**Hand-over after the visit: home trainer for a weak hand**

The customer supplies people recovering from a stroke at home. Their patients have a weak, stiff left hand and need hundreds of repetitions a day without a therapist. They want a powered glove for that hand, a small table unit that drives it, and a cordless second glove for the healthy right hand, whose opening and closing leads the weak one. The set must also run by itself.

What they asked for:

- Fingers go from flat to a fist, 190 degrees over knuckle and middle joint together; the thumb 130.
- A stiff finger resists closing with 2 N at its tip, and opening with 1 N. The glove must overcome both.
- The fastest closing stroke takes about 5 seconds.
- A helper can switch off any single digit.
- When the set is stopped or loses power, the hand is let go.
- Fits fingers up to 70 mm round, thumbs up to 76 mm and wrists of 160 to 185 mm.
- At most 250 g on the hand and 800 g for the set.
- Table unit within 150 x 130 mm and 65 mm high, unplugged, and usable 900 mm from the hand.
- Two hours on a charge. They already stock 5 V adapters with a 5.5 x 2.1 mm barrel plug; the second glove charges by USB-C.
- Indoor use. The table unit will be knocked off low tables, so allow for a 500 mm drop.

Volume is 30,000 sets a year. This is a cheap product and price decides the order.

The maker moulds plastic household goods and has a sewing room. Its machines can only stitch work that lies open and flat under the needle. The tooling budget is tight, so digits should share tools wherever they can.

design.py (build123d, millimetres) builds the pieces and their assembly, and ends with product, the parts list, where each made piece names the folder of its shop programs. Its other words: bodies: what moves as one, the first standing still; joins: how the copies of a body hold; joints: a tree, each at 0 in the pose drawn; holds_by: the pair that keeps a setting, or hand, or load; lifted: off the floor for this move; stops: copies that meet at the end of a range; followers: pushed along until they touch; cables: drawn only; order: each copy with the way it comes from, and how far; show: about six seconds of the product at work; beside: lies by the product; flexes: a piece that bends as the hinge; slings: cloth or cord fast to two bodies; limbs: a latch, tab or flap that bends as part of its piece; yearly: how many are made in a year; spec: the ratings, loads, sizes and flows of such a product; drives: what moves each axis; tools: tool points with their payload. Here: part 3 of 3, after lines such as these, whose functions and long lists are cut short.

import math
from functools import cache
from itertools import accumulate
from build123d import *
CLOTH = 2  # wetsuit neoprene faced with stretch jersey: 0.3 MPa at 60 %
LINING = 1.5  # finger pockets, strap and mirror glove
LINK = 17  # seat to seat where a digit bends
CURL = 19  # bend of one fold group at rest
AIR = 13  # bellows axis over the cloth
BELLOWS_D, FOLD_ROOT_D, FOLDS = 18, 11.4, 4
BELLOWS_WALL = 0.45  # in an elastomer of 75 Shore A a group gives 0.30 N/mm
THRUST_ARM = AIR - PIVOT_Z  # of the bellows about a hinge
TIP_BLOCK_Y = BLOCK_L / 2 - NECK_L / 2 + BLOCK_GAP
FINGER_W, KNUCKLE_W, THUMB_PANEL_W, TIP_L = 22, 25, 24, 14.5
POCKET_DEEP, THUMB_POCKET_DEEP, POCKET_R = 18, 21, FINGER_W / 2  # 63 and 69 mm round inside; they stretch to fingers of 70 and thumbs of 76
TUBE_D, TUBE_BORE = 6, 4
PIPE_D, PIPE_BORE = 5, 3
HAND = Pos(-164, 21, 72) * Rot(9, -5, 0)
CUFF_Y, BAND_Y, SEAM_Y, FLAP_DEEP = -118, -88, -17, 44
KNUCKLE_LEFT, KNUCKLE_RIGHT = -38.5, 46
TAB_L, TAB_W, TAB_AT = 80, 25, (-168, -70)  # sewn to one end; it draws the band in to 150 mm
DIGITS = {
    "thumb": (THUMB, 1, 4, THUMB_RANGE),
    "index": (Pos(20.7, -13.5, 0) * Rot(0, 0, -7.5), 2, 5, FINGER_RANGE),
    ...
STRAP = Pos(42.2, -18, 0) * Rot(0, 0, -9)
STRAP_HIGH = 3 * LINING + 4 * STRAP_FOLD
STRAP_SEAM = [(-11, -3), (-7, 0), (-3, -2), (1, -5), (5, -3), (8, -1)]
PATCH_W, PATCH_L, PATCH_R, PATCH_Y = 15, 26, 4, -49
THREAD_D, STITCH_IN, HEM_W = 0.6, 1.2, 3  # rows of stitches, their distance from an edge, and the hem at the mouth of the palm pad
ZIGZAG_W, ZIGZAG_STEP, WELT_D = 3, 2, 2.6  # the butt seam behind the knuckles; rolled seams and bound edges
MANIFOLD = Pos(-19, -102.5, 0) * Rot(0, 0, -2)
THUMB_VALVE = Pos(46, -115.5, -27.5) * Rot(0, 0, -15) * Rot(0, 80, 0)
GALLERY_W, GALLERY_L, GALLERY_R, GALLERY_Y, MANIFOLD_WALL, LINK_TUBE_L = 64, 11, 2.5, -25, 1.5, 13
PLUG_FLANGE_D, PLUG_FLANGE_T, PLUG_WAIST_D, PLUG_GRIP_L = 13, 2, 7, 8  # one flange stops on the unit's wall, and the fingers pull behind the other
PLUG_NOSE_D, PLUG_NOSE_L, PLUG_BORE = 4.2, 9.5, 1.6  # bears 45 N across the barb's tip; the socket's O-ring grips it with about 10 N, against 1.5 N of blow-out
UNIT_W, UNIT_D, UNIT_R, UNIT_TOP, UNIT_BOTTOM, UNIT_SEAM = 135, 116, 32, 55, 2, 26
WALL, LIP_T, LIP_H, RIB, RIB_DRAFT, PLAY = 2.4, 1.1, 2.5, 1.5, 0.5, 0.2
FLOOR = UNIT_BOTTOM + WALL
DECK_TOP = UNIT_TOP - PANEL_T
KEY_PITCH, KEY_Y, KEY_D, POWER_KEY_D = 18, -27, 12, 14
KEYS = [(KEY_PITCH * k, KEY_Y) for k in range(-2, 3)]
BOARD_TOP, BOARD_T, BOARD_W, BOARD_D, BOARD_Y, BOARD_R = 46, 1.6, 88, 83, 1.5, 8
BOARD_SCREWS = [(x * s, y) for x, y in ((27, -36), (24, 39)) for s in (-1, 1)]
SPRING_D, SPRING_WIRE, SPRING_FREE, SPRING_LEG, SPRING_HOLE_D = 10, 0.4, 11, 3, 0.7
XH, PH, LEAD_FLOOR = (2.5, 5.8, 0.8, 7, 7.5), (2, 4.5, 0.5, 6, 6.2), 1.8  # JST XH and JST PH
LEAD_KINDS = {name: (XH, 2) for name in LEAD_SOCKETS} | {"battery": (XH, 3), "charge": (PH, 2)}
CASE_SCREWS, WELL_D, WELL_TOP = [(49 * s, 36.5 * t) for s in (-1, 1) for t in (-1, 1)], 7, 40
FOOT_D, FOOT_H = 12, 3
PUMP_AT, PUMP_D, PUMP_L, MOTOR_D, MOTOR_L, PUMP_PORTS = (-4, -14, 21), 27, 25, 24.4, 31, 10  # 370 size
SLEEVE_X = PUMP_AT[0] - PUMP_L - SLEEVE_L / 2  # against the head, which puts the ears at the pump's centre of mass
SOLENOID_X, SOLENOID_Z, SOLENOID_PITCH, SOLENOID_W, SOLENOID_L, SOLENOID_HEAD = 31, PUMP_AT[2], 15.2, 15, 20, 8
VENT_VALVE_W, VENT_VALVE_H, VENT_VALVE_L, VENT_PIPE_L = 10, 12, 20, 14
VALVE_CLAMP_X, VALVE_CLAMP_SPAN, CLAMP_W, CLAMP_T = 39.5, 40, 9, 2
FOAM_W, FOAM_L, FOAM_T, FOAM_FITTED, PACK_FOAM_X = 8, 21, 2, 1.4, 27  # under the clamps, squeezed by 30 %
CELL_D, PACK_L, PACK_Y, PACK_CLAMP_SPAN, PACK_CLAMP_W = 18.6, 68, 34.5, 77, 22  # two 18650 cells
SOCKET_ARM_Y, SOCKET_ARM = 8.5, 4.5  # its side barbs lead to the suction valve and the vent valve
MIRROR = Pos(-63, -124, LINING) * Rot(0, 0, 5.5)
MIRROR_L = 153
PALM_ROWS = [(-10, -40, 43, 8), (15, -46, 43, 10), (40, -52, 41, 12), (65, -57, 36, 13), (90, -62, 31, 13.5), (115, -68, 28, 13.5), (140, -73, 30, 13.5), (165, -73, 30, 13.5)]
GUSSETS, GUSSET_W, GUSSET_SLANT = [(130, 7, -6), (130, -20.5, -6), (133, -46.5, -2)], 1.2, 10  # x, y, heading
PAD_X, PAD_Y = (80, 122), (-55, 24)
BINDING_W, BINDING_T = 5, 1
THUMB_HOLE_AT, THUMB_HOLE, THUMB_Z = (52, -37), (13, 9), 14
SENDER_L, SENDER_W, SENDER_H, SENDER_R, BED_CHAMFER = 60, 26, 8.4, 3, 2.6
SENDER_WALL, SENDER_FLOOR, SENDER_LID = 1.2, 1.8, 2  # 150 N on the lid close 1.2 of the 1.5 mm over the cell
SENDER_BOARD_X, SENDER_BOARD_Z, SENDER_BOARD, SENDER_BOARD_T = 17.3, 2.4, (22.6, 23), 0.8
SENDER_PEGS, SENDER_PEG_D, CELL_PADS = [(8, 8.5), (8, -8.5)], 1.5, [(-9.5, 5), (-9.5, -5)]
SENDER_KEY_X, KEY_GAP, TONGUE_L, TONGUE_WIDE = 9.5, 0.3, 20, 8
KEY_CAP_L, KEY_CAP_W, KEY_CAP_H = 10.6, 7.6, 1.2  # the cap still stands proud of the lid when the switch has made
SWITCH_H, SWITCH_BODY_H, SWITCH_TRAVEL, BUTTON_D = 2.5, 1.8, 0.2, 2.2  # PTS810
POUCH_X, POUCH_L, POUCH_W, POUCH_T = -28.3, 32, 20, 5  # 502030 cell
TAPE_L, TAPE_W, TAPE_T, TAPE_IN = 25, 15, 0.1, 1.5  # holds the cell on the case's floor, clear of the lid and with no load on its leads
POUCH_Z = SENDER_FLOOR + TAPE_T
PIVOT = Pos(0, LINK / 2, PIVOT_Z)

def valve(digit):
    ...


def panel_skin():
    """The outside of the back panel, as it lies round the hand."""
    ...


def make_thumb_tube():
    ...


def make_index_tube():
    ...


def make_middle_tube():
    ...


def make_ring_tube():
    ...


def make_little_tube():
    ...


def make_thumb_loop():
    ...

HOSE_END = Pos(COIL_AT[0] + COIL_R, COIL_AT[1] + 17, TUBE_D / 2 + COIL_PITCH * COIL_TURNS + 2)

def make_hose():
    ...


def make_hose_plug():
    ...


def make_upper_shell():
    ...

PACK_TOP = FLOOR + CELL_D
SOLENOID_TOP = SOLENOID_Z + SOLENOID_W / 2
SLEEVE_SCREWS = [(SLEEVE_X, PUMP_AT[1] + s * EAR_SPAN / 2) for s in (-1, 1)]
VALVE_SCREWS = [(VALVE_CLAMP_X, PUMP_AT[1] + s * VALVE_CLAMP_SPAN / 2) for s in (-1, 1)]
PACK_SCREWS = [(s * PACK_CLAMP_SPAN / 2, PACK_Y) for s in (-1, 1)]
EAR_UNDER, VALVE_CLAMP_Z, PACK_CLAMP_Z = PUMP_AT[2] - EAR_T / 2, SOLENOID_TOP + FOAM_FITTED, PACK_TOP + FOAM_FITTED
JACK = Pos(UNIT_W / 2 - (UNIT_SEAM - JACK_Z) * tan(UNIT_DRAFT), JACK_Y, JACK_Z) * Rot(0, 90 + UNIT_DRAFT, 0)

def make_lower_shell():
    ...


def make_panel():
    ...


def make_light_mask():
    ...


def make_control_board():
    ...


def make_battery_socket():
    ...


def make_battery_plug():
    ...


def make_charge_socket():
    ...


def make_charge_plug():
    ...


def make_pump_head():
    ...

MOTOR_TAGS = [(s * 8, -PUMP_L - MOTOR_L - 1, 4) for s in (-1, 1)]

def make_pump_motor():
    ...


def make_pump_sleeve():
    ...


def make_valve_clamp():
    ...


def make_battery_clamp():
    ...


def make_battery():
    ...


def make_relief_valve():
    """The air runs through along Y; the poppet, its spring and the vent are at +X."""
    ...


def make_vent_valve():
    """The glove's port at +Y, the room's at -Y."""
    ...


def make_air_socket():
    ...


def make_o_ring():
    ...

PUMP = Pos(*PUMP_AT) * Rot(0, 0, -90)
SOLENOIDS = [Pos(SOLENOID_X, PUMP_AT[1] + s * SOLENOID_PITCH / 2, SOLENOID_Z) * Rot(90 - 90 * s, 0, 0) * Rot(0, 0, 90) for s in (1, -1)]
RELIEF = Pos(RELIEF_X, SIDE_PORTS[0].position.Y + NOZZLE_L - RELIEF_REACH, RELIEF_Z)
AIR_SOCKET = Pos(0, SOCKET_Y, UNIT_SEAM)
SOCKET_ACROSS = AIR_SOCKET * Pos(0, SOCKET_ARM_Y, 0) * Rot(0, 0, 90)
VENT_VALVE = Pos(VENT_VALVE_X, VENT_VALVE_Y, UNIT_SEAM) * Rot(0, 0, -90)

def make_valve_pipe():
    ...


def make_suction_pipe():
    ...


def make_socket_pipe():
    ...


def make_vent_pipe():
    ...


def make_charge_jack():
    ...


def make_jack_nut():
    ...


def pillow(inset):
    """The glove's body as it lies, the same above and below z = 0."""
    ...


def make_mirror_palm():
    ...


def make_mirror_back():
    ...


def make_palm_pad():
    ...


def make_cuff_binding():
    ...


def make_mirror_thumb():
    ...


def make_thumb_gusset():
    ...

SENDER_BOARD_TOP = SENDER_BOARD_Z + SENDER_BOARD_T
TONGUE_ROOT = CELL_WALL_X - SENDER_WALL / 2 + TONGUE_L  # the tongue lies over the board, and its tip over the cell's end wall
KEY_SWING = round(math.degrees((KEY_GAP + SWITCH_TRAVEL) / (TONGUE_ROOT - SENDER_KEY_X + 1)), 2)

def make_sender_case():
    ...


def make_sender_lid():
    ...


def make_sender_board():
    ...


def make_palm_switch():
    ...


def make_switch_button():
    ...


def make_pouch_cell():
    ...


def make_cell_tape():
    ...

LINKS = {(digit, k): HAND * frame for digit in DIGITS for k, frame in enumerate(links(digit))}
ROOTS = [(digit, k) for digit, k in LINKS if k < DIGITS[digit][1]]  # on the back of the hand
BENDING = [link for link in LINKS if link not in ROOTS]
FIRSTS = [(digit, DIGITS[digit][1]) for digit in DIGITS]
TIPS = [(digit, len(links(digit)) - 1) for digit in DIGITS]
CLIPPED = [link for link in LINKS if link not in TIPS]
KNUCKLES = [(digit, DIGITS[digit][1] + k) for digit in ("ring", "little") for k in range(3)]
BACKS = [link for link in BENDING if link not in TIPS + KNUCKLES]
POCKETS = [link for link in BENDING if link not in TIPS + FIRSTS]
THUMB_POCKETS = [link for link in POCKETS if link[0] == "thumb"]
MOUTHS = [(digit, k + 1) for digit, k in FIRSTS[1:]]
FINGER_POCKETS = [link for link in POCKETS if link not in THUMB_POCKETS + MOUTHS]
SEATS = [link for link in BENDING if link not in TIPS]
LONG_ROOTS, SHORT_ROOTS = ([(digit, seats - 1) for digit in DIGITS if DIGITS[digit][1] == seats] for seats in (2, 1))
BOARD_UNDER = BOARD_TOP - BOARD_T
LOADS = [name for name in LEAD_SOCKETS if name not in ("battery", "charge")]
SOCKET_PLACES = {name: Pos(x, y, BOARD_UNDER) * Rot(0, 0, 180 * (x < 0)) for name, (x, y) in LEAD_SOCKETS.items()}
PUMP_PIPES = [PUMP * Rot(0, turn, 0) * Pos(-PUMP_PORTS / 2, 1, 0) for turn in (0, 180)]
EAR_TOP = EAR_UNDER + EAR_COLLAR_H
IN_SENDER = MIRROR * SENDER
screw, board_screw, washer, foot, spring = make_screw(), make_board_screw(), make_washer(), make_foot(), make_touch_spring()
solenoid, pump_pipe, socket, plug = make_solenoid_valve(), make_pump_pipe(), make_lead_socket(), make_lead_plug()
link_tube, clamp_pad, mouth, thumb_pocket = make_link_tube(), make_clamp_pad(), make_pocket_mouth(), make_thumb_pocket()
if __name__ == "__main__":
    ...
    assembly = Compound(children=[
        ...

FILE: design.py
        HAND * make_thumb_tube(),  # Thumb tube-1
        HAND * make_index_tube(),  # Index tube-1
        HAND * make_middle_tube(),  # Middle tube-1
        HAND * make_ring_tube(),  # Ring tube-1
        HAND * make_little_tube(),  # Little tube-1
        HAND * make_thumb_loop(),  # Thumb loop-1
        Location() * make_hose(),  # Hose-1
        HOSE_END * make_hose_plug(),  # Hose plug-1
        Location() * make_lower_shell(),  # Lower shell-1
        Location() * make_upper_shell(),  # Upper shell-1
        Pos(0, 0, DECK_TOP) * make_panel(),  # Panel-1
        Pos(0, 0, BOARD_TOP) * make_light_mask(),  # Light mask-1
        Pos(0, 0, BOARD_UNDER) * make_control_board(),  # Control board-1
        *[Pos(x, y, BOARD_TOP) * spring for x, y in KEYS],  # Touch spring
        *[Pos(x, y, BOARD_UNDER) * Rot(180, 0, 0) * board_screw for x, y in BOARD_SCREWS],  # Board screw
        *[SOCKET_PLACES[name] * socket for name in LOADS],  # Lead socket
        *[SOCKET_PLACES[name] * plug for name in LOADS],  # Lead plug
        SOCKET_PLACES["battery"] * make_battery_socket(),  # Battery socket-1
        SOCKET_PLACES["battery"] * make_battery_plug(),  # Battery plug-1
        SOCKET_PLACES["charge"] * make_charge_socket(),  # Charge socket-1
        SOCKET_PLACES["charge"] * make_charge_plug(),  # Charge plug-1
        PUMP * make_pump_head(),  # Pump head-1
        PUMP * make_pump_motor(),  # Pump motor-1
        Pos(SLEEVE_X, PUMP_AT[1], PUMP_AT[2]) * make_pump_sleeve(),  # Pump sleeve-1
        SOLENOIDS[0] * solenoid,  # Pressure valve-1
        SOLENOIDS[1] * solenoid,  # Suction valve-1
        Pos(VALVE_CLAMP_X, PUMP_AT[1], VALVE_CLAMP_Z) * Rot(0, 0, 90) * make_valve_clamp(),  # Valve clamp-1
        *[place * pump_pipe for place in PUMP_PIPES],  # Pump pipe
        Location() * make_valve_pipe(),  # Valve pipe-1
        Location() * make_suction_pipe(),  # Suction pipe-1
        RELIEF * make_relief_valve(),  # Relief valve-1
        VENT_VALVE * make_vent_valve(),  # Vent valve-1
        SOCKET_ACROSS * Pos(0, SOCKET_ARM, 0) * make_vent_pipe(),  # Vent pipe-1
        Location() * make_socket_pipe(),  # Socket pipe-1
        AIR_SOCKET * make_air_socket(),  # Air socket-1
        AIR_SOCKET * Pos(0, 1, 0) * Rot(90, 0, 0) * make_o_ring(),  # O-ring-1
        Pos(0, PACK_Y, FLOOR + CELL_D / 2) * make_battery(),  # Battery-1

        Pos(0, PACK_Y, PACK_CLAMP_Z) * make_battery_clamp(),  # Battery clamp-1
        *[Pos(side * PACK_FOAM_X, PACK_Y, PACK_CLAMP_Z) * clamp_pad for side in (-1, 1)],  # Clamp pad
        Pos(VALVE_CLAMP_X, PUMP_AT[1], VALVE_CLAMP_Z) * clamp_pad,  # Clamp pad-3
        JACK * make_charge_jack(),  # Charge jack-1
        JACK * Pos(0, 0, -WALL - 4) * make_jack_nut(),  # Jack nut-1
        *[Pos(x, y, EAR_TOP) * washer for x, y in SLEEVE_SCREWS],  # Washer
        *[Pos(x, y, EAR_TOP + 0.5) * screw for x, y in SLEEVE_SCREWS],  # Screw
        *[Pos(x, y, VALVE_CLAMP_Z + CLAMP_T) * screw for x, y in VALVE_SCREWS],  # Screw
        *[Pos(x, y, PACK_CLAMP_Z + CLAMP_T) * screw for x, y in PACK_SCREWS],  # Screw
        *[Pos(x, y, WELL_TOP - WALL) * Rot(180, 0, 0) * screw for x, y in CASE_SCREWS],  # Screw
        *[Pos(x, y, FOOT_H) * foot for x, y in CASE_SCREWS],  # Foot
        MIRROR * make_mirror_back(),  # Mirror back-1
        MIRROR * make_mirror_palm(),  # Mirror palm-1
        MIRROR * make_cuff_binding(),  # Cuff binding-1
        MIRROR * make_palm_pad(),  # Palm pad-1
        MIRROR * Pos(0, 0, THUMB_Z + LINING) * make_thumb_gusset(),  # Thumb gusset-1
        MIRROR * Pos(0, 0, THUMB_Z + LINING) * make_mirror_thumb(),  # Mirror thumb-1
        IN_SENDER * make_sender_case(),  # Sender case-1
        IN_SENDER * Pos(0, 0, SENDER_H) * make_sender_lid(),  # Sender lid-1
        IN_SENDER * Pos(SENDER_BOARD_X, 0, SENDER_BOARD_Z) * make_sender_board(),  # Sender board-1
        IN_SENDER * Pos(SENDER_KEY_X, 0, SENDER_BOARD_TOP) * make_palm_switch(),  # Palm switch-1
        IN_SENDER * Pos(SENDER_KEY_X, 0, SENDER_BOARD_TOP) * make_switch_button(),  # Switch button-1
        IN_SENDER * Pos(POUCH_X + TAPE_IN, 0, SENDER_FLOOR) * make_cell_tape(),  # Cell tape-1
        IN_SENDER * Pos(POUCH_X, 0, POUCH_Z) * make_pouch_cell(),  # Pouch cell-1
    ])


# ======== The product ========
KINDS = {"Knuckle back": KNUCKLES, "Finger back": BACKS, "Tip back": TIPS, "Seat": SEATS, "Tip seat": TIPS, "Root strip": LONG_ROOTS, "Short root strip": SHORT_ROOTS,
         "Pocket mouth": MOUTHS, "Finger pocket": FINGER_POCKETS, "Tip pocket": TIPS[1:], "Thumb pocket": THUMB_POCKETS, "Thumb tip pocket": TIPS[:1],
         "Clip": CLIPPED, "End block": list(DIGITS) + TIPS, "Root bellows": ROOTS, "Bellows": BENDING, "Tip plug": TIPS,
         "Inlet seat": list(DIGITS), "Inlet nipple": list(DIGITS), "Valve body": list(DIGITS), "Valve plug": list(DIGITS), "Valve lever": list(DIGITS),
         "Link tube": list(DIGITS)[1:]}


def named(at, *kinds):
    """The copy, of one of these kinds, that sits on a link or a digit."""
    return next((f"{kind}-{KINDS[kind].index(at) + 1}" for kind in kinds if at in KINDS[kind]), None)


def copies(kind, *numbers):
    return [f"{kind}-{n}" for n in numbers]


def before(link):
    return link[0], link[1] - 1


def cloth_of(link):
    on_hand = "Thumb panel-1" if link[0] == "thumb" else "Knuckle panel-1" if link[1] == 1 else "Back panel-1"
    return named(link, "Knuckle back", "Finger back", "Tip back") or on_hand


def pocket_of(link):
    return named(link, "Pocket mouth", "Finger pocket", "Tip pocket", "Thumb pocket", "Thumb tip pocket")


def seat_of(link):
    return named(link, "Seat", "Tip seat") or named((link[0], DIGITS[link[0]][1] - 1), "Root strip", "Short root strip")


def clip_of(link):
    return named(link, "Clip", "End block")


def bellows_of(link):
    return named(link, "Bellows", "Root bellows") or named(link[0], "Inlet nipple")


def body_of(link):
    return f"{link[0]} link {link[1] - DIGITS[link[0]][1] + 1}" if link in BENDING else "base"


def bend_of(link):
    return body_of(link).replace("link", "bend")


def tube_of(digit):
    return f"{digit.capitalize()} tube-1"


def hand_valve(digit):
    return [named(digit, f"Valve {part}") for part in ("body", "plug", "lever")]


def point(place, *offset):
    return [round(v, 3) for v in (place * Pos(*offset or (0, 0, 0))).position]


def way(place, *direction):
    return [round(v, 5) for v in (place * Pos(*direction)).position - place.position]


def put(names, place=Location(), direction=(0, 0, 1), travel=60):
    return {"put": [names] if isinstance(names, str) else names, "from": way(place, *direction), "travel": travel}


def pushed_on(name):
    return {"put": [name], "in_place": "threaded"}  # a soft tube is bent and pushed on its barbs


def padded(clamp, *pads):
    return {"group": f"{clamp} with pads", "steps": [put(clamp), put(copies("Clamp pad", *pads), direction=(0, 0, -1), travel=10)]}


def made(folder, material, finish, **more):
    return {"folder": folder, "material": material, "finish": finish, **more}


def hose_piece(length, grams):
    return {"bought": f"silicone tube 6 x 4, 70 Shore A, cut to {length} mm", "material": "silicone", "finish": "black rubber", "tube": TUBE_D, "grams": grams}


def pipe_piece(length, grams):
    return {"bought": f"silicone tube 5 x 3, 70 Shore A, cut to {length} mm", "material": "silicone", "finish": "white rubber", "tube": PIPE_D, "grams": grams}


def in_one(name, lengths, place, direction=(0, 0, 1), travel=90):
    """Puts a piece that is drawn in lengths, (copy, link) each."""
    return [{"group": name, "steps": [put(copy, LINKS[link], (0, 1, 0), 8) for copy, link in lengths]}, put(f"@{name}", place, direction, travel)]


def chain_of(digit):
    """A digit's links from the last one on the hand to the tip."""
    return [link for link in LINKS if link[0] == digit][DIGITS[digit][1] - 1:]


def back_steps(digit):
    """Sew a digit's back to the glove."""
    chain = chain_of(digit)
    return in_one(f"{digit} back", [(cloth_of(link), link) for link in chain if link in BENDING or digit == "thumb"], LINKS[chain[3]])


def strip_steps(digit):
    """Weld the inlet seat on a digit's strip at the bench, and bar-tack both on while the glove still lies open and flat, with no pocket under the needle."""
    chain = chain_of(digit)
    welded = in_one(f"{digit} strip", [(seat_of(link), link) for link in chain], LINKS[chain[3]]) + [put(named(digit, "Inlet seat"), LINKS[chain[0]], travel=25)]
    return [{"group": f"{digit} seats", "steps": welded}, put(f"@{digit} seats", LINKS[chain[3]], travel=90)]


def pocket_steps(digit):
    """Close a digit's pocket under its back. The seam runs round the outside, through both allowances."""
    chain = chain_of(digit)
    return in_one(f"{digit} pocket", [(pocket_of(link), link) for link in chain[2:]], LINKS[chain[3]], (1, 0, 0), 120)


def bellows_steps(digit):
    """Weld both end cups on a digit's bellows at the bench, lay it on its strip, and snap the clips and blocks over it."""
    chain = [link for link in LINKS if link[0] == digit]
    first, tip = LINKS[chain[0]], chain[-1]
    welded = in_one(f"{digit} bellows", [(bellows_of(link), link) for link in chain], first)
    welded += [put(named(digit, "Inlet nipple"), first, (0, -1, 0), 8), put(named(tip, "Tip plug"), LINKS[tip], (0, 1, 0), 8)]
    snapped = [put(named(digit, "End block"), first, travel=25)] + [put(clip_of(link), LINKS[link], travel=25) for link in chain]
    return [{"group": f"{digit} actuator", "steps": welded}, put(f"@{digit} actuator", LINKS[chain[-3]], travel=90), *snapped]


def lead(name, finish, pin, *run):
    """A wire from a pin of a plug under the control board to a part."""
    (pitch, *_, high), ways = LEAD_KINDS[name]
    start = SOCKET_PLACES[name] * Pos(0, pitch * (pin - (ways + 1) / 2), -LEAD_FLOOR - high)
    return {"d": 1.2, "finish": f"{finish} plastic", "through": [["base", point(start), [0, 0, -1]], *[["base", list(at), list(heading)] for at, heading in run]]}


def stitches(finish, spots, d=THREAD_D):
    """A row of stitches, or a welt, through (body, point) pairs."""
    points = [Vector(spot) for _, spot in spots]
    headings = [(b - a).normalized() for a, b in zip(points[:1] + points, points[1:] + points[-1:])]
    return {"d": d, "finish": finish, "through": [[body, point(Pos(at)), way(Location(), *heading)] for (body, _), at, heading in zip(spots, points, headings)]}


def on_palm(layer, plan):
    """Spots on the mirror glove's palm, or on a layer that lies on it."""
    tops = [max(pillow(-layer).find_intersection_points(Axis(at, (0, 0, 1))), key=lambda hit: hit[0].Z)[0] for at in plan]
    return [("base", point(MIRROR, *top)) for top in tops]


def palm_stitches(layer, start, end, steps=8):
    return stitches(BLACK, on_palm(layer, Line(start, end).positions([k / steps for k in range(steps + 1)])))


def gusset_welt(x, y, heading):
    """The rolled seam round a gusset between two of the mirror glove's fingers."""
    half = [(MIRROR_L - x, WELT_D), ((MIRROR_L - x) / 2, WELT_D), (0, WELT_D)]
    corners = [*half, (-WELT_D, 0), *[(u, -v) for u, v in half[::-1]]]
    return stitches(BLACK, on_palm(0, [(Location((x, y), heading) * Pos(*corner)).position for corner in corners]), WELT_D)


def panel_binding():
    """The binding on the back panel's free edges: cuff, wrist band and flaps."""
    faces = panel_skin().faces()
    rim = [(face, edge) for face in faces for edge in face.edges() if sum(edge in other.edges() for other in faces) == 1]
    bound = [(face, edge.positions([k / 4 for k in range(5)])) for face, edge in rim if edge.center().Y < BAND_Y or edge.center().Z < 1 - FLAP_DEEP]
    return [stitches(BLACK, [("base", point(HAND, *(at - face.normal_at(at) * CLOTH / 2))) for at in run], WELT_D) for face, run in bound]


def knuckle_stitches():
    """The zigzag over the butt seam of the back panel and the knuckle panel."""
    steps = int((KNUCKLE_RIGHT - KNUCKLE_LEFT) / ZIGZAG_STEP)
    return stitches(DARK_ORANGE, [("base", point(HAND, KNUCKLE_LEFT + k * ZIGZAG_STEP, SEAM_Y + (-1) ** k * ZIGZAG_W / 2, 0)) for k in range(steps)])


def patch_stitches():
    outline = RectangleRounded(PATCH_W - STITCH_IN, PATCH_L - STITCH_IN, PATCH_R).wire()
    return stitches(DARK_ORANGE, [("base", point(HAND * STRAP * Pos(0, PATCH_Y, STRAP_HIGH), *outline @ (k / 24))) for k in range(25)])


def strap_welt():
    """The puckered seam across the strap's front fold."""
    return stitches(BLACK, [("base", point(HAND * STRAP, x, y, STRAP_HIGH)) for x, y in STRAP_SEAM], LINING)


def pocket_stitches(digit):
    """The overedge stitch along both edges of a digit's back and round its tip."""
    chain, steps = chain_of(digit)[1:], int(LINK / ZIGZAG_STEP)
    ys = [LINK * ((k + 0.5) / steps - 0.5) for k in range(steps)]
    edge = [(link, y) for link in chain for y in ys if link not in TIPS or y < TIP_L - POCKET_R]
    wide = {"ring": -1, "little": 1}.get(digit)
    right, left = ([(link, side * (KNUCKLE_W - POCKET_R if side == wide and link in KNUCKLES else POCKET_R), y) for link, y in edge] for side in (1, -1))
    tip = [(chain[-1], at.X, at.Y) for at in CenterArc((0, TIP_L - POCKET_R), POCKET_R, 0, 180).positions([k / (2 * steps) for k in range(1, 2 * steps)])]
    return stitches(DARK_ORANGE, [(body_of(link), point(LINKS[link], x, y, -CLOTH * (k % 2))) for k, (link, x, y) in enumerate(right + tip + left[::-1])])


HAND_VALVE = "three-port hand air valve, quarter turn, outlet open to the room when shut, barbs for 4 mm tube, 2 bar"
AIR_PUMP = "diaphragm air and vacuum pump with 370 motor, 3.7 V 4.5 W, 5 L/min, +150 -60 kPa"
PALM_SWITCH = "tactile switch 4.2 x 3.2 x 2.5, surface mount, 2.6 N"
BLACK, ORANGE, DARK_ORANGE, BLUE = "black fabric", "#f58a3c fabric", "#e0601c fabric", "#1448d2 plastic"
PRESSURE, PEAK_PRESSURE, STROKE_SECONDS = 0.1, 0.11, 5  # MPa; the relief valve sets the peak
BELLOWS_GRADE = "ethylene-octene elastomer (POE), 75 Shore A, 14 MPa"
PISTON = math.pi / 4 * ((BELLOWS_D + FOLD_ROOT_D) / 2 - BELLOWS_WALL) ** 2  # mm2
TORQUE = PISTON * THRUST_ARM / 1000  # N m for each MPa
FINGERS = list(DIGITS)[1:]
FITTING_ORDER = ["thumb", *FINGERS[::-1]]
SOLENOID_COPIES = ["Pressure valve-1", "Suction valve-1"]  # A and B
PAD_SEAM_X, PAD_SEAM_Y = [(low + STITCH_IN, high - STITCH_IN) for low, high in (PAD_X, PAD_Y)]
COIL_TAGS_X = SOLENOID_X + SOLENOID_HEAD / 2 + SOLENOID_L


def pose(digits, angle):
    return {bend_of(link): angle for link in BENDING if link[0] in digits}


OPEN_HAND, FIST = pose(DIGITS, -CURL), pose(DIGITS, 13)  # one pressure bends all fold groups alike
LEADS = range(1, len(LOADS) + 1)
PUMP_UNIT_STEPS = [
    put("Lower shell-1"), put("Charge jack-1", JACK, travel=20), {"put": ["Jack nut-1"], "path": [way(JACK, 0, 0, -12), [0, 0, 40]]},
    put("Battery-1"), padded("Battery clamp-1", 1, 2), put("@Battery clamp-1 with pads"), put(copies("Screw", 5, 6)),
    {"group": "pump", "steps": [put(["Pump head-1", "Pump motor-1"]), put("Pump sleeve-1", direction=(-1, 0, 0), travel=40),
                                put(copies("Pump pipe", 1, 2), direction=(1, 0, 0), travel=8), *[put(copy, direction=(1, 0, 0), travel=8) for copy in SOLENOID_COPIES]]},
    put("@pump"), put(copies("Washer", 1, 2)), put(copies("Screw", 1, 2)),
    {"group": "air socket", "steps": [put("Air socket-1"), put("O-ring-1", direction=(0, -1, 0), travel=10), *[put(copy, direction=(-1, 0, 0), travel=8) for copy in ("Vent pipe-1", "Vent valve-1")]]},
    put("@air socket"), pushed_on("Suction pipe-1"),
    pushed_on("Socket pipe-1"), put("Relief valve-1", direction=(0, 1, 0), travel=8), pushed_on("Valve pipe-1"),
    padded("Valve clamp-1", 3), put("@Valve clamp-1 with pads"), put(copies("Screw", 3, 4)),
    {"group": "top", "steps": [
        put("Upper shell-1"), put("Panel-1", travel=10),
        {"group": "board", "steps": [
            put("Control board-1"), put(copies("Lead socket", *LEADS) + ["Battery socket-1", "Charge socket-1"], direction=(0, 0, -1), travel=10),
            put(copies("Touch spring", 1, 2, 3, 4, 5), travel=10), put("Light mask-1", travel=10)]},
        put("@board", direction=(0, 0, -1), travel=40), put(copies("Board screw", 1, 2, 3, 4), direction=(0, 0, -1), travel=40),
        put(copies("Lead plug", *LEADS) + ["Battery plug-1", "Charge plug-1"], direction=(0, 0, -1), travel=30)]},
    put("@top"), put(copies("Screw", 7, 8, 9, 10), direction=(0, 0, -1)), put(copies("Foot", 1, 2, 3, 4), direction=(0, 0, -1), travel=10),
]
MIRROR_STEPS = [
    put("Mirror back-1"), put("Mirror palm-1", travel=20), put("Cuff binding-1", travel=20),
    {"group": "sender", "steps": [
        put("Sender case-1"), {"group": "sender board", "steps": [put("Sender board-1"), put(["Palm switch-1", "Switch button-1"], travel=10)]},
        put("@sender board", travel=15), put("Cell tape-1", travel=15), put("Pouch cell-1", travel=15), put("Sender lid-1", travel=15)]},
    # The sender is pushed in under the sewn pad, which stretches, and comes out the same way; here it is laid in first
    put("@sender", travel=20), put("Palm pad-1", travel=20), put("Thumb gusset-1", travel=20), put("Mirror thumb-1", travel=20),
]

product = {
    "name": "Stroke rehabilitation robotic glove with pump unit and mirror glove",
    "yearly": 30000,
    "pieces": {
        # "fabric" is neoprene faced with jersey on both sides, and on the outside of the back panel with nylon loop pile
        "Back panel": made("back_panel", "fabric", BLACK),
        "Knuckle panel": made("knuckle_panel", "fabric", ORANGE),
        "Wrist tab": {"bought": f"sew-on nylon hook tape, tab {TAB_W} x {TAB_L}", "material": "fabric", "finish": BLACK, "grams": 0.9},
        "Strap": made("strap", "fabric", ORANGE),
        "Hook patch": {"bought": f"sew-on nylon hook tape, tab {PATCH_W} x {PATCH_L}", "material": "fabric", "finish": BLACK, "grams": 0.2},
        # lengths of the five backs
        "Thumb panel": made("thumb_panel", "fabric", ORANGE),
        "Knuckle back": made("knuckle_back", "fabric", ORANGE),
        "Finger back": made("finger_back", "fabric", ORANGE),
        "Tip back": made("tip_back", "fabric", ORANGE),
        # lengths of the five pockets
        "Pocket mouth": made("pocket_mouth", "fabric", ORANGE),
        "Finger pocket": made("finger_pocket", "fabric", ORANGE),
        "Tip pocket": made("tip_pocket", "fabric", ORANGE),
        "Thumb pocket": made("thumb_pocket", "fabric", ORANGE),
        "Thumb tip pocket": made("thumb_tip_pocket", "fabric", ORANGE),
        # lengths of the five strips
        "Root strip": made("root_strip", "PP", BLUE),
        "Short root strip": made("short_root_strip", "PP", BLUE),
        "Seat": made("seat", "PP", BLUE),
        "Tip seat": made("tip_seat", "PP", BLUE),
        "Inlet seat": made("inlet_seat", "PP", "black plastic"),
        "Clip": made("clip", "acetal (POM)", "#262626 plastic"),
        "End block": made("end_block", "acetal (POM)", "#262626 plastic"),
        "Root bellows": made("root_bellows", "LDPE", "black plastic", flexible=True, grade=BELLOWS_GRADE),
        "Bellows": made("bellows", "LDPE", "black plastic", flexible=True, grade=BELLOWS_GRADE),
        "Inlet nipple": made("inlet_nipple", "LDPE", "black plastic"),
        "Tip plug": made("tip_plug", "LDPE", "black plastic"),
        "Manifold": made("manifold", "ABS", "black plastic"),
        "Manifold base": made("manifold_base", "ABS", "black plastic"),
        "Manifold cover": made("manifold_cover", "ABS", "black plastic"),
        "Valve body": {"bought": HAND_VALVE, "material": "ABS", "finish": "black plastic", "grams": 0.7},
        "Valve plug": {"bought": HAND_VALVE, "material": "acetal (POM)", "finish": "black plastic", "grams": 0.4},
        "Valve lever": {"bought": HAND_VALVE, "material": "acetal (POM)", "finish": "white plastic", "grams": 0.5},
        "Link tube": hose_piece(LINK_TUBE_L, 0.2),
        "Thumb tube": hose_piece(23, 0.4),
        "Index tube": hose_piece(26, 0.5),
        "Middle tube": hose_piece(36, 0.7),
        "Ring tube": hose_piece(28, 0.5),
        "Little tube": hose_piece(40, 0.7),
        "Thumb loop": hose_piece(134, 2.4),
        "Hose": hose_piece(1015, 18.3),
        "Hose plug": made("hose_plug", "PA6-GF30", "black plastic"),
        "Lower shell": made("lower_shell", "ABS", "#77777f plastic"),
        "Upper shell": made("upper_shell", "ABS", "#f5791f plastic"),
        "Panel": made("panel", "PC", "#161615 plastic"),  # smoked
        "Light mask": made("light_mask", "ABS", "white plastic"),
        "Control board": made("control_board", "FR4", "green"),
        "Touch spring": {"bought": f"touch-key spring {SPRING_D} x {SPRING_FREE} free, wire {SPRING_WIRE}, with solder leg", "material": "spring steel", "finish": "nickel", "grams": 0.2},
        "Board screw": {"bought": "TAPPING 2.2x6.5"},
        "Lead socket": {"bought": "JST XH board socket, 2 ways, 3 A", "material": "PA6", "finish": "white plastic", "grams": 0.3},
        "Lead plug": {"bought": "JST XH crimp plug, 2 ways, 3 A", "material": "PA6", "finish": "white plastic", "grams": 0.3},
        "Battery socket": {"bought": "JST XH board socket, 3 ways, 3 A", "material": "PA6", "finish": "white plastic", "grams": 0.4},
        "Battery plug": {"bought": "JST XH crimp plug, 3 ways, 3 A", "material": "PA6", "finish": "white plastic", "grams": 0.4},
        "Charge socket": {"bought": "JST PH board socket, 2 ways, 2 A", "material": "PA6", "finish": "white plastic", "grams": 0.2},
        "Charge plug": {"bought": "JST PH crimp plug, 2 ways, 2 A", "material": "PA6", "finish": "white plastic", "grams": 0.2},
        "Pump head": {"bought": AIR_PUMP, "material": "ABS", "finish": "black plastic", "grams": 14},
        "Pump motor": {"bought": AIR_PUMP, "material": "steel", "finish": "zinc steel", "grams": 50},
        "Pump sleeve": made("pump_sleeve", "rubber EPDM", "black rubber"),
        "Pressure valve": {"bought": "micro solenoid air valve 3/2, side port shut at rest, 3.7 V 1 W, 3 bar", "material": "steel", "finish": "zinc steel", "grams": 16},
        "Suction valve": {"bought": "micro solenoid air valve 3/2, side port open at rest, 3.7 V 1 W, 3 bar and vacuum", "material": "steel", "finish": "zinc steel", "grams": 16},
        "Valve clamp": made("valve_clamp", "ABS", "#77777f plastic"),
        "Relief valve": {"bought": "in-line air relief valve, barbs for 3 mm tube, opens at 100 kPa, passes 5 L/min at 110 kPa", "material": "acetal (POM)", "finish": "white plastic", "grams": 1.5},
        "Vent valve": {"bought": "micro solenoid air valve 2/2, open at rest, 3.7 V 0.4 W, 2 bar and vacuum", "material": "steel", "finish": "zinc steel", "grams": 8},
        "Pump pipe": pipe_piece(30, 0.4),
        "Valve pipe": pipe_piece(57, 0.8),
        "Suction pipe": pipe_piece(41, 0.6),
        "Socket pipe": pipe_piece(36, 0.5),
        "Vent pipe": pipe_piece(VENT_PIPE_L, 0.2),
        "Air socket": made("air_socket", "acetal (POM)", "#f5791f plastic"),
        "O-ring": {"bought": "ORING 3.5x1.5"},
        "Battery": {"bought": "lithium-ion battery pack, two 18650 cells in parallel, 3.7 V 4.4 Ah, with protection board and thermistor", "material": "cells in shrink sleeve", "finish": "blue plastic", "grams": 96},
        "Battery clamp": made("battery_clamp", "ABS", "#77777f plastic"),
        "Clamp pad": made("clamp_pad", "foam", "black rubber"),  # self-adhesive
        "Charge jack": {"bought": "JACK 5.5x2.1"},
        "Jack nut": {"bought": "ISO4035 M8x1"},  # set with thread lock
        "Washer": {"bought": "ISO7089 M3"},
        "Screw": {"bought": "TAPPING 2.9x9.5"},
        "Foot": {"bought": "FOOT 12x3"},
        "Mirror back": made("mirror_back", "fabric", BLACK),
        "Mirror palm": made("mirror_palm", "fabric", "#2b2b2b fabric"),
        "Cuff binding": made("cuff_binding", "fabric", BLACK),
        "Palm pad": made("palm_pad", "fabric", "#2b2b2b fabric"),
        "Thumb gusset": made("thumb_gusset", "fabric", BLACK),
        "Mirror thumb": made("mirror_thumb", "fabric", "#2b2b2b fabric"),
        "Sender case": made("sender_case", "ABS", "black plastic"),
        "Sender lid": made("sender_lid", "ABS", "black plastic"),
        "Sender board": made("sender_board", "FR4", "green"),
        "Palm switch": {"bought": PALM_SWITCH, "material": "PA6", "finish": "black plastic", "grams": 0.08},
        "Switch button": {"bought": PALM_SWITCH, "material": "PA6", "finish": "white plastic", "grams": 0.02},
        "Pouch cell": {"bought": "rechargeable lithium pouch cell 502030, 3.7 V, 0.25 Ah, with protection board, which carries its thermistor", "material": "cell in aluminium foil", "finish": "aluminium", "grams": 6},
        "Cell tape": {"bought": f"double-sided PET tape {TAPE_W} x {TAPE_T}, acrylic adhesive, cut to {TAPE_L} mm", "material": "PET", "finish": "white plastic", "grams": 0.04},
    },
    "bodies": {
        "base": ["Back panel-1"],
        **{body_of(link): [copy for copy in (seat_of(link), clip_of(link), bellows_of(link), cloth_of(link), pocket_of(link), named(link, "Tip plug")) if copy] for link in BENDING},
        **{f"{digit} lever": [named(digit, "Valve plug"), named(digit, "Valve lever")] for digit in DIGITS},
        "button": ["Switch button-1"],
    },
    "joins": [
        # The wrist tab is sewn to one end of the band; its hooks, like the strap's, take hold anywhere on the back panel's loop pile.
        *[[copy, "Back panel-1", "sew"] for copy in ("Knuckle panel-1", "Thumb panel-1", "Wrist tab-1", "Strap-1")], ["Hook patch-1", "Strap-1", "sew"],
        *[[cloth_of(link), cloth_of(before(link)), "sew"] for link in FIRSTS[1:]],
        # A back runs from the tack under one seat to that under the next, and a pocket is sewn along its edges with a stitch that stretches.
        *[[seat_of(link), cloth_of(link), "sew"] for link in LINKS], *[[cloth_of(link), seat_of(before(link)), "sew"] for link in BENDING],
        *[[pocket_of(link), cloth_of(link), "sew"] for link in POCKETS + TIPS], *[[pocket_of(link), cloth_of(before(link)), "sew"] for link in POCKETS],
        *[[clip_of(link), seat_of(link), "snap"] for link in LINKS],
        # A clip grips the neck where two lengths of the bellows meet. Its only welds are those of its two end cups.
        *[[clip_of(link), bellows_of(link), "snap"] for link in CLIPPED], *[[clip_of(link), bellows_of((link[0], link[1] + 1)), "snap"] for link in CLIPPED],
        *[[named(digit, "Inlet nipple"), bellows_of((digit, 0)), "weld"] for digit in DIGITS],
        *[[named(tip, "Tip plug"), other(tip), how] for tip in TIPS for other, how in ((bellows_of, "weld"), (clip_of, "snap"))],
        *[[named(digit, "Inlet seat"), cloth_of((digit, 0)), "sew"] for digit in DIGITS],
        *[[named(digit, "Inlet seat"), seat_of((digit, 0)), "weld"] for digit in DIGITS],  # pegs locate the lap, and an ultrasonic spot weld at each end of both rails holds it
        *[[named(digit, "End block"), named(digit, kind), "snap"] for digit in DIGITS for kind in ("Inlet seat", "Inlet nipple")],
        *[[tube_of(digit), named(digit, kind), "press"] for digit in DIGITS for kind in ("Inlet nipple", "Valve body")],
        *[[named(digit, "Link tube"), other, "press"] for digit in FINGERS for other in (named(digit, "Valve body"), "Manifold-1")],
        ["Manifold base-1", "Back panel-1", "sew"], ["Manifold base-1", "Manifold-1", "weld"], ["Manifold cover-1", "Manifold-1", "glue"],
        ["Thumb loop-1", "Manifold-1", "press"], ["Thumb loop-1", "Valve body-1", "press"], ["Hose-1", "Manifold-1", "press"], ["Hose-1", "Hose plug-1", "press"],
        ["Panel-1", "Upper shell-1", "glue"],
        *[[copy, "Control board-1", "solder"] for copy in copies("Touch spring", 1, 2, 3, 4, 5) + copies("Lead socket", *LEADS) + ["Battery socket-1", "Charge socket-1"]],
        *[[f"Lead plug-{n}", f"Lead socket-{n}", "press"] for n in LEADS], *[[f"{name} plug-1", f"{name} socket-1", "press"] for name in ("Battery", "Charge")],  # friction latches
        ["Pump sleeve-1", "Pump motor-1", "press"], ["Clamp pad-1", "Battery clamp-1", "glue"], ["Clamp pad-2", "Battery clamp-1", "glue"], ["Clamp pad-3", "Valve clamp-1", "glue"],
        *[[f"Pump pipe-{n}", other, "press"] for n in (1, 2) for other in ("Pump head-1", SOLENOID_COPIES[n - 1])],
        *[[pipe, end, "press"] for pipe, *ends in (("Valve pipe-1", "Pressure valve-1", "Relief valve-1"), ("Socket pipe-1", "Relief valve-1", "Air socket-1"),
                                                   ("Suction pipe-1", "Suction valve-1", "Air socket-1"), ("Vent pipe-1", "Vent valve-1", "Air socket-1")) for end in ends],
        *[[copy, "Lower shell-1", "glue"] for copy in copies("Foot", 1, 2, 3, 4)],
        *[[copy, "Mirror palm-1", "sew"] for copy in ("Mirror back-1", "Cuff binding-1", "Palm pad-1", "Thumb gusset-1")], ["Mirror thumb-1", "Thumb gusset-1", "sew"],
        ["Sender case-1", "Mirror palm-1", "rests"], ["Sender lid-1", "Sender case-1", "snap"], ["Palm switch-1", "Sender board-1", "solder"],
        ["Cell tape-1", "Sender case-1", "glue"], ["Pouch cell-1", "Cell tape-1", "glue"],
    ],
    "joints": [
        # The hinges are those of the empty glove. With a finger inside, cloth and webs stretch as well, and the digit turns about the wearer's joints.
        *[{"name": bend_of(link), "type": "hinge", "on": body_of(before(link)), "moves": body_of(link), "at": point(LINKS[before(link)] * PIVOT), "axis": way(LINKS[link], -1, 0, 0),
           "range": [-CURL, DIGITS[link[0]][3] / DIGITS[link[0]][2] - CURL], "flexes": bellows_of(link), "lifted": True} for link in BENDING],
        # A hand valve is shut from 45 degrees on, and then opens its digit to the room; neighbours that are shut together stand at about 65, side by side.
        *[{"name": f"{digit} valve", "type": "hinge", "on": "base", "moves": f"{digit} lever", "at": point(HAND * valve(digit)), "axis": way(HAND * valve(digit), 0, 0, 1),
           "range": [0, 90], "holds_by": [named(digit, "Valve plug"), named(digit, "Valve body")]} for digit in DIGITS],
        {"name": "palm switch", "type": "slide", "on": "base", "moves": "button", "at": point(IN_SENDER, SENDER_KEY_X, 0, SENDER_BOARD_TOP), "axis": [0, 0, -1], "range": [0, SWITCH_TRAVEL]},
    ],
    "followers": [{"joint": "palm switch", "between": ["Switch button-1", "palm key"], "toward": -1}],
    "stops": [{"joint": f"{digit} valve", "at": end, "between": [named(digit, "Valve lever"), named(digit, "Valve body")]} for digit in DIGITS for end in (0, 90)],
    "limbs": [{"name": "palm key", "of": "Sender lid-1", "box": [[TONGUE_ROOT - TONGUE_L - 0.5, -TONGUE_WIDE / 2 - 0.5, -3], [TONGUE_ROOT, TONGUE_WIDE / 2 + 0.5, SENDER_LID + KEY_CAP_H + 0.5]],
               "at": point(IN_SENDER, TONGUE_ROOT, 0, SENDER_H + SENDER_LID / 2), "axis": way(IN_SENDER, 0, -1, 0), "range": [0, KEY_SWING]}],
    "slings": [[cloth, body_of(before(link)), body_of(link)] for link in BENDING for cloth in (cloth_of(link), link in POCKETS and pocket_of(link)) if cloth],
    # Ratings are for closing, at 1 and 1.1 bar. The vacuum of 0.6 bar opens with 0.122 N m. At flat, where the webs have butted, the folds take 0.025 of it and 1 N at the fingertip 0.08.
    "drives": [{"joint": bend_of(link), "by": [bellows_of(before(link)), bellows_of(link)], "rated": round(TORQUE * PRESSURE, 2), "peak": round(TORQUE * PEAK_PRESSURE, 2),
                "speed": DIGITS[link[0]][3] / DIGITS[link[0]][2] / STROKE_SECONDS} for link in BENDING],
    "tools": [{"on": cloth_of(tip), "at": point(LINKS[tip], 0, TIP_BLOCK_Y, -CLOTH), "payload_kg": 0.2} for tip in TIPS],

    # Rails: 5 V 1 A from the jack (charge lead, J1) to the charger U2, through a diode against reversed plugs and Q12, which opens at about 7 V;
    # 3.7 V 3 A from the battery (BT1, with its thermistor) through fuse F1 to everything else; 3.1 V 10 mA from U4 to the receiver U3 and the touch chips U5 to U9.
    # Pump, 1.2 A: Q7, J2, pump lead. Valve A (pump's outlet), 0.27 A: Q8, J3. Valve B (pump's inlet), 0.27 A: Q9, J4. Vent valve, 0.11 A: Q10, J5.
    # Closing: pump, vent valve, A and B; the relief valve holds 1 to 1.1 bar, however many digits are open. Opening: pump and vent valve. U1 sets the speed by pulsing Q7.
    # The pause key turns Q7 to Q10 off through U1. The power key's chip U7 latches by itself, and cuts the common return of all four at Q11 whatever U1 does.
    # With no current the vent valve stands open, and lets pressure and vacuum alike out of the glove.
    # Mirror glove: 3.7 V 20 mA from the pouch cell; the palm switch keys its 433 MHz transmitter, which U3 on the control board hears.
    "cables": [
        # Each lead has a loop, so that the top lifts far enough to reach the plugs.
        lead("pump", "black", 2, ((-28, 8, 28), (1, 0, 0)), ((-17, 4, 33), (0, -0.5, 1)), ((-30, -2, 38), (-1, 0, 0)), ((-53, -4, 35), (-1, -0.2, -0.4)), (point(PUMP, *MOTOR_TAGS[0]), (0, 0, -1))),
        lead("pump", "red", 1, ((-28, 11, 27), (1, 0, 0)), ((-14, 5, 33), (0, -0.5, 1)), ((-30, -6, 40), (-1, -0.3, 0)), ((-53, -19, 38), (-1, -0.4, -0.4)), (point(PUMP, *MOTOR_TAGS[1]), (0, 0, -1))),
        *[lead(name, finish, pin, ((48, start + 2 * pin, 30 + rise), (1, -0.3, 0)), ((59, y + 10, 32 + rise + 2 * pin), (0, -1, 0.2)), ((56, y - 2, 35 + 2 * pin), (-1, -0.5, 0)), ((COIL_TAGS_X - 4, y + 4 * pin - 6, SOLENOID_TOP), (0, 0, -1)))
          for name, start, rise, y in (("valve A", 9, 0, PUMP_AT[1] + SOLENOID_PITCH / 2), ("valve B", 24, 3, PUMP_AT[1] - SOLENOID_PITCH / 2)) for finish, pin in (("red", 1), ("black", 2))],
        *[lead("vent", finish, pin, ((-46, 29 - 2 * pin, 31), (-1, -0.7, 0)), ((-55 - 2 * pin, 8, 39), (0, -1, 0.2)), ((-50, -23 - 2 * pin, 41), (1, -0.5, 0)), ((-38 - 2 * pin, -39, 39), (0.3, -1, -0.2)),
               (point(VENT_VALVE, 4 * pin - 6, 2 - VENT_VALVE_L / 2, VENT_VALVE_H / 2), (0, 0, -1))) for finish, pin in (("red", 1), ("black", 2))],
        *[lead("battery", finish, pin, ((-29, 27 - 2 * pin, 31), (1, 0, 0)), ((-2, 24 - 2 * pin, 36), (1, -0.2, 0)), ((6, 21 - 2 * pin, 31), (0, -0.3, -1)), ((-3, 20 - 2 * pin, 26), (-1, 0, 0)), ((-12 - 2.5 * pin, PACK_Y - 14, PACK_TOP - 1.3), (-0.3, 0.3, -1)))
          for finish, pin in (("red", 1), ("black", 2), ("yellow", 3))],
        *[lead("charge", finish, pin, ((52, 23 + 2 * pin, 25), (0.5, 0.2, -1)), ((49, 23 + 2 * pin, 7), (-1, -0.3, 0)), ((40, 14 + 2 * pin, 10), (0, -1, 0.7)), (point(JACK, 0, 3 * pin - 4.5, -13), (1, 0, 0))) for finish, pin in (("red", 1), ("black", 2))],
        *[{"d": 0.8, "finish": f"{finish} plastic", "through": [["base", point(IN_SENDER, POUCH_X + POUCH_L, y, POUCH_Z + 3), way(IN_SENDER, 1, 0, 0)], ["base", point(IN_SENDER, SENDER_BOARD_X + x, y, SENDER_BOARD_TOP), [0, 0, -1]]]}
          for finish, (x, y) in zip(("red", "black"), CELL_PADS)],
        strap_welt(), *panel_binding(), *[gusset_welt(*gusset) for gusset in GUSSETS],
        # Sewing thread: round the hook patch, behind the knuckles, round the digits, round the palm pad with its hem, and along the cuff binding.
        patch_stitches(), knuckle_stitches(), *[pocket_stitches(digit) for digit in DIGITS],
        *[palm_stitches(LINING, *[(x, y) for x in PAD_SEAM_X]) for y in PAD_SEAM_Y],
        *[palm_stitches(LINING, *[(x, y) for y in PAD_SEAM_Y]) for x in (PAD_X[0] + HEM_W, PAD_SEAM_X[1])],
        palm_stitches(BINDING_T, *[(BINDING_W - STITCH_IN, y) for y in PALM_ROWS[0][1:3]], steps=20),
    ],
    "order": [
        # powered glove
        put("Back panel-1"), put("Knuckle panel-1", HAND), put("Wrist tab-1", direction=(0, -1, 0)),
        {"group": "strap", "steps": [put("Strap-1"), put("Hook patch-1", HAND, (0, 0, -1), 20)]}, put("@strap", HAND),
        *[step for steps in (back_steps, strip_steps) for digit in FITTING_ORDER for step in steps(digit)],
        {"group": "manifold", "steps": [put("Manifold base-1"), put("Manifold-1", HAND, travel=20)]}, put("@manifold", HAND),
        *[step for digit in FITTING_ORDER[1:] + FITTING_ORDER[:1] for step in pocket_steps(digit)],
        put(copies("Link tube", 1, 2, 3, 4), HAND * MANIFOLD, (0, 1, 0), 10), put("Manifold cover-1", HAND, travel=20),
        *[put(hand_valve(digit), HAND * MANIFOLD, (0, 1, 0), 12) for digit in FINGERS],
        *[step for digit in FITTING_ORDER for step in bellows_steps(digit)],
        pushed_on("Thumb loop-1"), put(hand_valve("thumb"), HAND * THUMB_VALVE, (0, 1, 0), 8),
        *[pushed_on(tube_of(digit)) for digit in DIGITS], pushed_on("Hose-1"), put("Hose plug-1", direction=(0, 1, 0), travel=8),
        {"group": "pump unit", "steps": PUMP_UNIT_STEPS}, put("@pump unit"),
        {"group": "mirror glove", "steps": MIRROR_STEPS}, put("@mirror glove"),
    ],
    "show": [
        {"light": True, "seconds": 0.3},
        {"move": OPEN_HAND, "seconds": 1.1},  # vacuum opens the hand
        {"move": {"palm key": KEY_SWING, **FIST}, "seconds": 1.5},  # the mirror glove's key is pressed, and pressure closes it
        {"move": {"palm key": 0, **OPEN_HAND}, "seconds": 1.2},
        {"move": {f"{digit} valve": 62 for digit in ("middle", "ring", "little")}, "seconds": 0.5},  # three digits are shut off
        {"move": pose(["thumb", "index"], 9), "seconds": 1},  # and the other two close on each other
        {"move": {**{f"{digit} valve": 0 for digit in DIGITS}, **pose(DIGITS, 0)}, "seconds": 1},
    ],
    "beside": [*copies("Foot", 1, 2, 3, 4), "Mirror back-1"],
    "spec": {
        "grams": 700,
        "volts": 3.7, "watts": 6.9, "run_hours": 2,
        "loads": [{"in": "Manifold-1", "bar": 10 * PEAK_PRESSURE}, {"on": "Panel-1", "newtons": 20, "way": [0, 0, -1], "at": [0, KEY_Y, UNIT_TOP]}],
        "flows": [
            *[{"of": "air", "bar": 10 * PRESSURE, "in": point(HOSE_END, 0, PLUG_GRIP_L + PLUG_NOSE_L - 1, 0), "out": point(LINKS[tip], 0, -1, AIR),
               "open": {f"{tip[0]} valve": 0}, "shut": {f"{tip[0]} valve": 90}, "bore": 1.5} for tip in TIPS],
            *[{"of": "air", "bar": 10 * PRESSURE, "in": point(PUMP, -side * PUMP_PORTS / 2, 4, 0), "out": point(AIR_SOCKET, 0, 4, 0), "bore": 1.5} for side in (1, -1)],
        ],
    },
}
